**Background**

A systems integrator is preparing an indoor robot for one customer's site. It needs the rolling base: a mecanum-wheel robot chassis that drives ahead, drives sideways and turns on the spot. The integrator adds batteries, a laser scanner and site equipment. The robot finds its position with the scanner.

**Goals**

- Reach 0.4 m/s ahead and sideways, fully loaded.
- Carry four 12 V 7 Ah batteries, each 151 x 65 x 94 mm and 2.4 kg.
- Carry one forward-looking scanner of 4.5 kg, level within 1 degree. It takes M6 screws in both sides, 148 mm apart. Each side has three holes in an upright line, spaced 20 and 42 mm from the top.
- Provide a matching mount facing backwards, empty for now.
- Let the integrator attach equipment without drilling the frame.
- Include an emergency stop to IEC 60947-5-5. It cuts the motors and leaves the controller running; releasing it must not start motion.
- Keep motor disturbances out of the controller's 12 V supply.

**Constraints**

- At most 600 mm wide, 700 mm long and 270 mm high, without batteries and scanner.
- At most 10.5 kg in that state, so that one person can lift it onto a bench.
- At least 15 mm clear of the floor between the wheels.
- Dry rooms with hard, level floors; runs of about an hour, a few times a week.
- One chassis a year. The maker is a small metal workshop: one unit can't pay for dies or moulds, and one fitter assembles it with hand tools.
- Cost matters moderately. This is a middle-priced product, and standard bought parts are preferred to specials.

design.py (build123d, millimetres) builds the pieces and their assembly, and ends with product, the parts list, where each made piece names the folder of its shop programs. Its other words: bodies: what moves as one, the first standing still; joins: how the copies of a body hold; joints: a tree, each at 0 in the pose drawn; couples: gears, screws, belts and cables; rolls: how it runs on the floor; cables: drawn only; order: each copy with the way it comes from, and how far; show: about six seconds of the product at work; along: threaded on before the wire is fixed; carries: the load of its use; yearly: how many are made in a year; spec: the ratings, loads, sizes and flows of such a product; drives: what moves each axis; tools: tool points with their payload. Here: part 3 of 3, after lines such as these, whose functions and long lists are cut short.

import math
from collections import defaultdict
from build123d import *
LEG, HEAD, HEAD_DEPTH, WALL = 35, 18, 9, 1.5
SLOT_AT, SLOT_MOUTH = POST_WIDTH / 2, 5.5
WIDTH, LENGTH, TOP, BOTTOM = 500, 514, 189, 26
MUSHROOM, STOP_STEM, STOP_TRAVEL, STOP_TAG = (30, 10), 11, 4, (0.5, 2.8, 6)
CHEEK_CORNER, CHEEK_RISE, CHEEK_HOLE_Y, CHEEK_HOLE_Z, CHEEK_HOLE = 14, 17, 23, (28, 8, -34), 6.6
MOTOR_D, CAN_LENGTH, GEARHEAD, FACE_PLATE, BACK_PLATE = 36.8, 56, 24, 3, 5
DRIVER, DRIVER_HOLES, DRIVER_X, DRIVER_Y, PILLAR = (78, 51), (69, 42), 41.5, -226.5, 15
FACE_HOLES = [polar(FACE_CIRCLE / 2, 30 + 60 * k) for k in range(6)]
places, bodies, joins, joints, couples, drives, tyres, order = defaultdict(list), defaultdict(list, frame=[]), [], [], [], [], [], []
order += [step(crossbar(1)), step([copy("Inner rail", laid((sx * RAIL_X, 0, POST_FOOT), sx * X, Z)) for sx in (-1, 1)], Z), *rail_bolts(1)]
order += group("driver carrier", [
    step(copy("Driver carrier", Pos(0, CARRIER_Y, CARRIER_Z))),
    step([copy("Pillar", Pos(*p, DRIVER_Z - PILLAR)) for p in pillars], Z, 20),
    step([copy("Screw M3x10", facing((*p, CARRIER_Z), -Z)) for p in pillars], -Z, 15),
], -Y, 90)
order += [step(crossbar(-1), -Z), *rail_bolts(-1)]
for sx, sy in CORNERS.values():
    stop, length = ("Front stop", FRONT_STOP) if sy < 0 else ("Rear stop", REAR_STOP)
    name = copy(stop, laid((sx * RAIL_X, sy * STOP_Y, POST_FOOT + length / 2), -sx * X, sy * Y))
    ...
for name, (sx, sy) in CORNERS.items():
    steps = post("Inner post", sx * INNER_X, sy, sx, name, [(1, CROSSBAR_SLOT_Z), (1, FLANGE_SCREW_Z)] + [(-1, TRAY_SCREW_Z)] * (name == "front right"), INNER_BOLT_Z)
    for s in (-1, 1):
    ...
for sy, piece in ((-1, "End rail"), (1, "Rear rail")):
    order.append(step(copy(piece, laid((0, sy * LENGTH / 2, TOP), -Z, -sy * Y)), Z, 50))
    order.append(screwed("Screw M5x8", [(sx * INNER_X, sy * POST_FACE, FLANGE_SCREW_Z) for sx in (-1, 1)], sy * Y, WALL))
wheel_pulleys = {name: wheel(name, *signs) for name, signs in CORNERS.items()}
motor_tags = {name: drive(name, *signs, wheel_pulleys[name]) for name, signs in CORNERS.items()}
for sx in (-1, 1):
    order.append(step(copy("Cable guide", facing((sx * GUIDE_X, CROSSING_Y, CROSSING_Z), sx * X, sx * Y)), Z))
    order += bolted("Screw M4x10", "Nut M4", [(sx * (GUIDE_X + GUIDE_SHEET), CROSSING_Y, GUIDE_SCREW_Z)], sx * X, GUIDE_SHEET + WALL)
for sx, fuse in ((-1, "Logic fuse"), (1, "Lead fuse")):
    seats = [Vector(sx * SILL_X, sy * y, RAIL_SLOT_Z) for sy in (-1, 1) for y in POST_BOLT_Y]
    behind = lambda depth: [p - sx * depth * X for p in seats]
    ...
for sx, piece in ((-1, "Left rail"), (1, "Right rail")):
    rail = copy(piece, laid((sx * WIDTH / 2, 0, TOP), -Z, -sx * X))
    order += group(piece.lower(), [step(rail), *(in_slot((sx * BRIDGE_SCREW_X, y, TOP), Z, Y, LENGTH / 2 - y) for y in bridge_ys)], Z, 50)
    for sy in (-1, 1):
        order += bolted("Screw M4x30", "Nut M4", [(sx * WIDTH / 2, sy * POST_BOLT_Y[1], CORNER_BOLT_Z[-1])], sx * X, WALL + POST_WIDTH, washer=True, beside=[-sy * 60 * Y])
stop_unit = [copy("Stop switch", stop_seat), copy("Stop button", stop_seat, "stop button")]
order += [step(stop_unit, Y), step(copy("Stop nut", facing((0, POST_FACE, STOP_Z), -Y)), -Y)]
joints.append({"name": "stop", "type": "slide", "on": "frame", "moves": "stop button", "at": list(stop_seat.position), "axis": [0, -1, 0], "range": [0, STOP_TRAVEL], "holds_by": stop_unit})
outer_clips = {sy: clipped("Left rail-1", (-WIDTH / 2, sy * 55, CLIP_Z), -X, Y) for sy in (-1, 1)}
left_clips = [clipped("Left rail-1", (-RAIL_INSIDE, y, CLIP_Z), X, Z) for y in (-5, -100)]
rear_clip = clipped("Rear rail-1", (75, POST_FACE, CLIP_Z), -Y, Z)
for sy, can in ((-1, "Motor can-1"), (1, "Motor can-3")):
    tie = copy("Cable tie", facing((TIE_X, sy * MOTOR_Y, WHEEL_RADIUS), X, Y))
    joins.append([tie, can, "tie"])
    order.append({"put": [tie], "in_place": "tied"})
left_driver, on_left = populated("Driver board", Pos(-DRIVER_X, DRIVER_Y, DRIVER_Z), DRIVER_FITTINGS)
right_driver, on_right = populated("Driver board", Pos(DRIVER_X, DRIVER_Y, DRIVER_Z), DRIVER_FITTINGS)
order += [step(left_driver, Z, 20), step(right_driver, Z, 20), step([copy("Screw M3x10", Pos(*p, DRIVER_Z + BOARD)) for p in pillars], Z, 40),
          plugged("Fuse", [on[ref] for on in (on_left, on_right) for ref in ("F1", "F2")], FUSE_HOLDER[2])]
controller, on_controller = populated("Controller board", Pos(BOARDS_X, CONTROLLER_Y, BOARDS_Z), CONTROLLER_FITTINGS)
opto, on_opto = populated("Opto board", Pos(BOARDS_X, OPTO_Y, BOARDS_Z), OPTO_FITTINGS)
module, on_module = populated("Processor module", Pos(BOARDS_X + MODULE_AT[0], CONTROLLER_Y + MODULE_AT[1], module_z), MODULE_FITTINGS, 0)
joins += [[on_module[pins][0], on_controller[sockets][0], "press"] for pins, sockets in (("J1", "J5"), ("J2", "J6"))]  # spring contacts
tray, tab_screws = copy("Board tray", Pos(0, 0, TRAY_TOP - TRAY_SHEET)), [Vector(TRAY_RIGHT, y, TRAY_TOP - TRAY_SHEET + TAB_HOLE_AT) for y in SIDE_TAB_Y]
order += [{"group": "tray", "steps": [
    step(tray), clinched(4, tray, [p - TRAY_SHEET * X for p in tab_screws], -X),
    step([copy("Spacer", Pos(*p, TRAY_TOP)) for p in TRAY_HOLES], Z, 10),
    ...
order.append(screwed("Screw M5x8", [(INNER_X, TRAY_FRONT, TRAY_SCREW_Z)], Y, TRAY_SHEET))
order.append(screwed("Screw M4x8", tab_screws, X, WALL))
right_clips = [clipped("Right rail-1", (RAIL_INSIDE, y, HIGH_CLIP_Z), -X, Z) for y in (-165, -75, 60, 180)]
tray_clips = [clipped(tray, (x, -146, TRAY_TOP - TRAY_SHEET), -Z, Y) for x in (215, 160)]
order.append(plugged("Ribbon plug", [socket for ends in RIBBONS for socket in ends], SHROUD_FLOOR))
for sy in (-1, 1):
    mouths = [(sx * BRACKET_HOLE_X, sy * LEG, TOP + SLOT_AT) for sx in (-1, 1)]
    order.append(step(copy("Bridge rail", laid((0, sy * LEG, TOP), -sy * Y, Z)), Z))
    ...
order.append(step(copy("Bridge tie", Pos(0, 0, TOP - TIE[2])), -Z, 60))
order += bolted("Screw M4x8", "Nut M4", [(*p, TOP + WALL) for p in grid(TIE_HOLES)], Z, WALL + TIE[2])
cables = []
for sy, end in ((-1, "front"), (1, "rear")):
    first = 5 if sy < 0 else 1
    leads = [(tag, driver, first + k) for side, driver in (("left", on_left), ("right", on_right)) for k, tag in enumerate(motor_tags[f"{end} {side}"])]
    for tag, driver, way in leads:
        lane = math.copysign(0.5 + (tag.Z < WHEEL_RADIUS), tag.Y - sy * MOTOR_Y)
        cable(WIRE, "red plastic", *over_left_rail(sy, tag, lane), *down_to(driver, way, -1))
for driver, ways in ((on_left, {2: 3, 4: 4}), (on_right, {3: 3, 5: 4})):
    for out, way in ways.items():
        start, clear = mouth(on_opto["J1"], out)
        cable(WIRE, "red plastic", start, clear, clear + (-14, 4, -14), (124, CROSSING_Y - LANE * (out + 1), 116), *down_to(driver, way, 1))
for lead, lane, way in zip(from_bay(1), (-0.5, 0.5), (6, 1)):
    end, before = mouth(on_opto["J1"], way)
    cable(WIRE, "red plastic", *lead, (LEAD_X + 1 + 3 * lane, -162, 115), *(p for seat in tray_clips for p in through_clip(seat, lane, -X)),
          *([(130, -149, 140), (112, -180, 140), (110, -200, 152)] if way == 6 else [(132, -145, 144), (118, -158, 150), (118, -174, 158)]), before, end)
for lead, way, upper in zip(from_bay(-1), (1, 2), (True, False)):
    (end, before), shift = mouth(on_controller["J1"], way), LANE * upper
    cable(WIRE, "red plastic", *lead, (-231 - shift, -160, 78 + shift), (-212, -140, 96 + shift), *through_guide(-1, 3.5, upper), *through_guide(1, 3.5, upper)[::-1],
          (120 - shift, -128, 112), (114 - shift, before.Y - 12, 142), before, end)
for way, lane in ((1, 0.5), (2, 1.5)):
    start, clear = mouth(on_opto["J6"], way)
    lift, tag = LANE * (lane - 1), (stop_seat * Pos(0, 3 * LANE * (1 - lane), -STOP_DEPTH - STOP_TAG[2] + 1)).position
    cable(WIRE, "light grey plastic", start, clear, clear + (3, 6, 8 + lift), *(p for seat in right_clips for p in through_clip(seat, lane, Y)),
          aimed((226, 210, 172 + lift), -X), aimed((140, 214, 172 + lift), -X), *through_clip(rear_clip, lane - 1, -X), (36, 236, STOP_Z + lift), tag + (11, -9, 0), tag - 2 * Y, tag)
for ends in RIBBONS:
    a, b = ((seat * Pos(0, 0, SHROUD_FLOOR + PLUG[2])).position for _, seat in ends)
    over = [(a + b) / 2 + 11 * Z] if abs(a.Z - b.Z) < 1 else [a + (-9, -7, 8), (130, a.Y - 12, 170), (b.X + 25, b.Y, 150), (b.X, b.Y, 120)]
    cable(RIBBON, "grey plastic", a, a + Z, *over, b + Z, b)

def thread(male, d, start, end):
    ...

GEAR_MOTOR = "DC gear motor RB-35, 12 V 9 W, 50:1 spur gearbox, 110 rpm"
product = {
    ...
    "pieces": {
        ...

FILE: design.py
        "Belt": {"bought": "timing belt 10 T5 330", "material": "rubber", "finish": "black rubber", "grams": 8},
        "Motor can": {"bought": GEAR_MOTOR, "material": "steel", "finish": "zinc steel", "grams": 180},
        "Motor rotor": {"bought": GEAR_MOTOR, "material": "steel", "finish": "copper", "grams": 85},
        "Gearhead face": {"bought": GEAR_MOTOR, "material": "zinc", "finish": "zinc steel", "grams": 25,
                          "threads": [thread(False, 3, (*p, 0), (*p, -FACE_PLATE)) for p in FACE_HOLES]},
        "Gearhead pillar": {"bought": GEAR_MOTOR, "material": "brass", "finish": "brass", "grams": 2},
        "Gear train": {"bought": GEAR_MOTOR, "material": "steel", "finish": "blackened steel", "grams": 9},
        "Output shaft": {"bought": GEAR_MOTOR, "material": "steel", "finish": "steel", "grams": 12},
        "Pillar": {"bought": "hexagon standoff M3 x 15, tapped through", "material": "brass", "finish": "nickel", "grams": 2.4,
                   "threads": [thread(False, 3, (0, 0, 0), (0, 0, PILLAR))]},
        "Spacer": {"bought": "spacer 3.2 x 6 x 6", "material": "PA6", "finish": "black plastic", "grams": 0.2},
        "Slot nut": {"bought": "slot nut M5 with spring ball, 8 x 4 x 12", "material": "steel", "finish": "zinc steel", "grams": 2.4, "threads": [thread(False, 5, (0, 0, 0), (0, 0, 4))]},
        **{f"Clinch nut {size}": {"bought": f"CLINCH {size}"} for size in ("M4", "M5")},
        "Cap screw M5x16": {"bought": "ISO4762 M5x16", "finish": "zinc steel"},
        **{f"Screw M5x{n}": {"bought": f"slotted cheese head screw ISO 1207 M5x{n}", "material": "steel", "finish": "zinc steel", "grams": round(1.3 + 0.125 * n, 1),
                            "threads": [thread(True, 5, (0, 0, 0), (0, 0, -n))]} for n in (8, 12, 16, 40)},
        **{f"Screw {size}": {"bought": f"ISO7045 {size}"} for size in ("M4x8", "M4x10", "M4x20", "M4x25", "M4x30", "M4x40", "M3x5", "M3x10", "M3x14")},
        **{f"Set screw {size}": {"bought": f"ISO4026 {size}"} for size in ("M4x5", "M4x8", "M3x5")},
        **{f"Nut {size}": {"bought": f"ISO4032 {size}"} for size in ("M3", "M4")},
        "Lock nut M5": {"bought": "ISO7040 M5"},
        "Hub screw": {"bought": "ISO4017 M4x10"},
        **{f"Washer {size}": {"bought": f"ISO7089 {size}"} for size in ("M4", "M5")},
        "Large washer M4": {"bought": "large washer 4.3 x 12 x 1", "material": "steel", "finish": "zinc steel", "grams": 0.8},
        "Thick washer M5": {"bought": "washer DIN 7349 5.3 x 15 x 2", "material": "steel", "finish": "zinc steel", "grams": 2.4},
    },
    "bodies": dict(bodies),
    "joins": joins,
    "joints": sorted(joints, key=lambda joint: joint["on"] != "frame"),
    "couples": couples,
    "drives": drives,
    "rolls": {"along": [0, -1, 0], "wheels": tyres},  # it also goes sideways, one diagonal against the other, and spins, left against right
    # Two circuits with no wire in common, each from the plug of its own bay (the batteries aren't fitted yet):
    #   right bay, 12 V, 3 A running and 8.2 A at most: 15 A fuse, opto board's terminal (ways 6 and 1), 16 A relay, two wires to each driver's terminal (ways 3 and 4), a 10 A blade fuse
    #     for each bridge; beside the relay, a 0.5 A fuse for its coil and for the 5 V, 0.15 A, of the couplers' outputs and the drivers;
    #   left bay, 12 V, 0.2 A: 2 A fuse, controller's terminal (ways 1 and 2), and its 5 V regulator, which also lights the couplers.
    # Motors, up to 0.75 A running and 2 A stalled, two red leads each: front left and rear left on the left driver's two bridges, front right and rear right on the right one's.
    #   Each lies behind a self-resetting fuse that holds 0.75 A and trips at 1.5 A; over 1.35 A its current-sense line also reports a stall to the controller.
    # Emergency stop: its closed contact, on two grey leads to the stop terminal, feeds the relay's coil. Struck, it takes the supply off all four motors and shorts them through
    #   a braking resistor; the controller runs on and is told. Letting the button out starts nothing: the relay pulls in only when the controller gives go anew.
    # Direction, speed and go: two flat cables from the controller to the couplers, and one from these to each driver; without go, the bridges short their motors.
    # There are no holding brakes, encoders or fans; the two battery plugs are what parts it from its supply.
    "cables": cables,
    "order": order,
    "tools": [{"on": "Scanner bracket-1", "at": [0, -LEG - CHEEK_HOLE_Y, TOP + SLOT_AT], "payload_kg": 4.5}],  # where the laser scanner is bolted; its weight hangs further forward
    "carries": [{"on": ["Scanner bracket-1"], "newtons": 45}, {"on": ["Inner rail-1", "Inner rail-2", "Sill-1", "Sill-2"], "newtons": 100}],  # scanner, four batteries
    "show": [{"move": {"roll": 600}, "seconds": 2}, {"move": {"roll": -300}, "seconds": 2.8}, {"move": {"roll": 0}, "seconds": 1.2}, {"move": {"stop": STOP_TRAVEL}, "seconds": 0.3}],
    "spec": {"grams": 9300, "volts": 12},
}
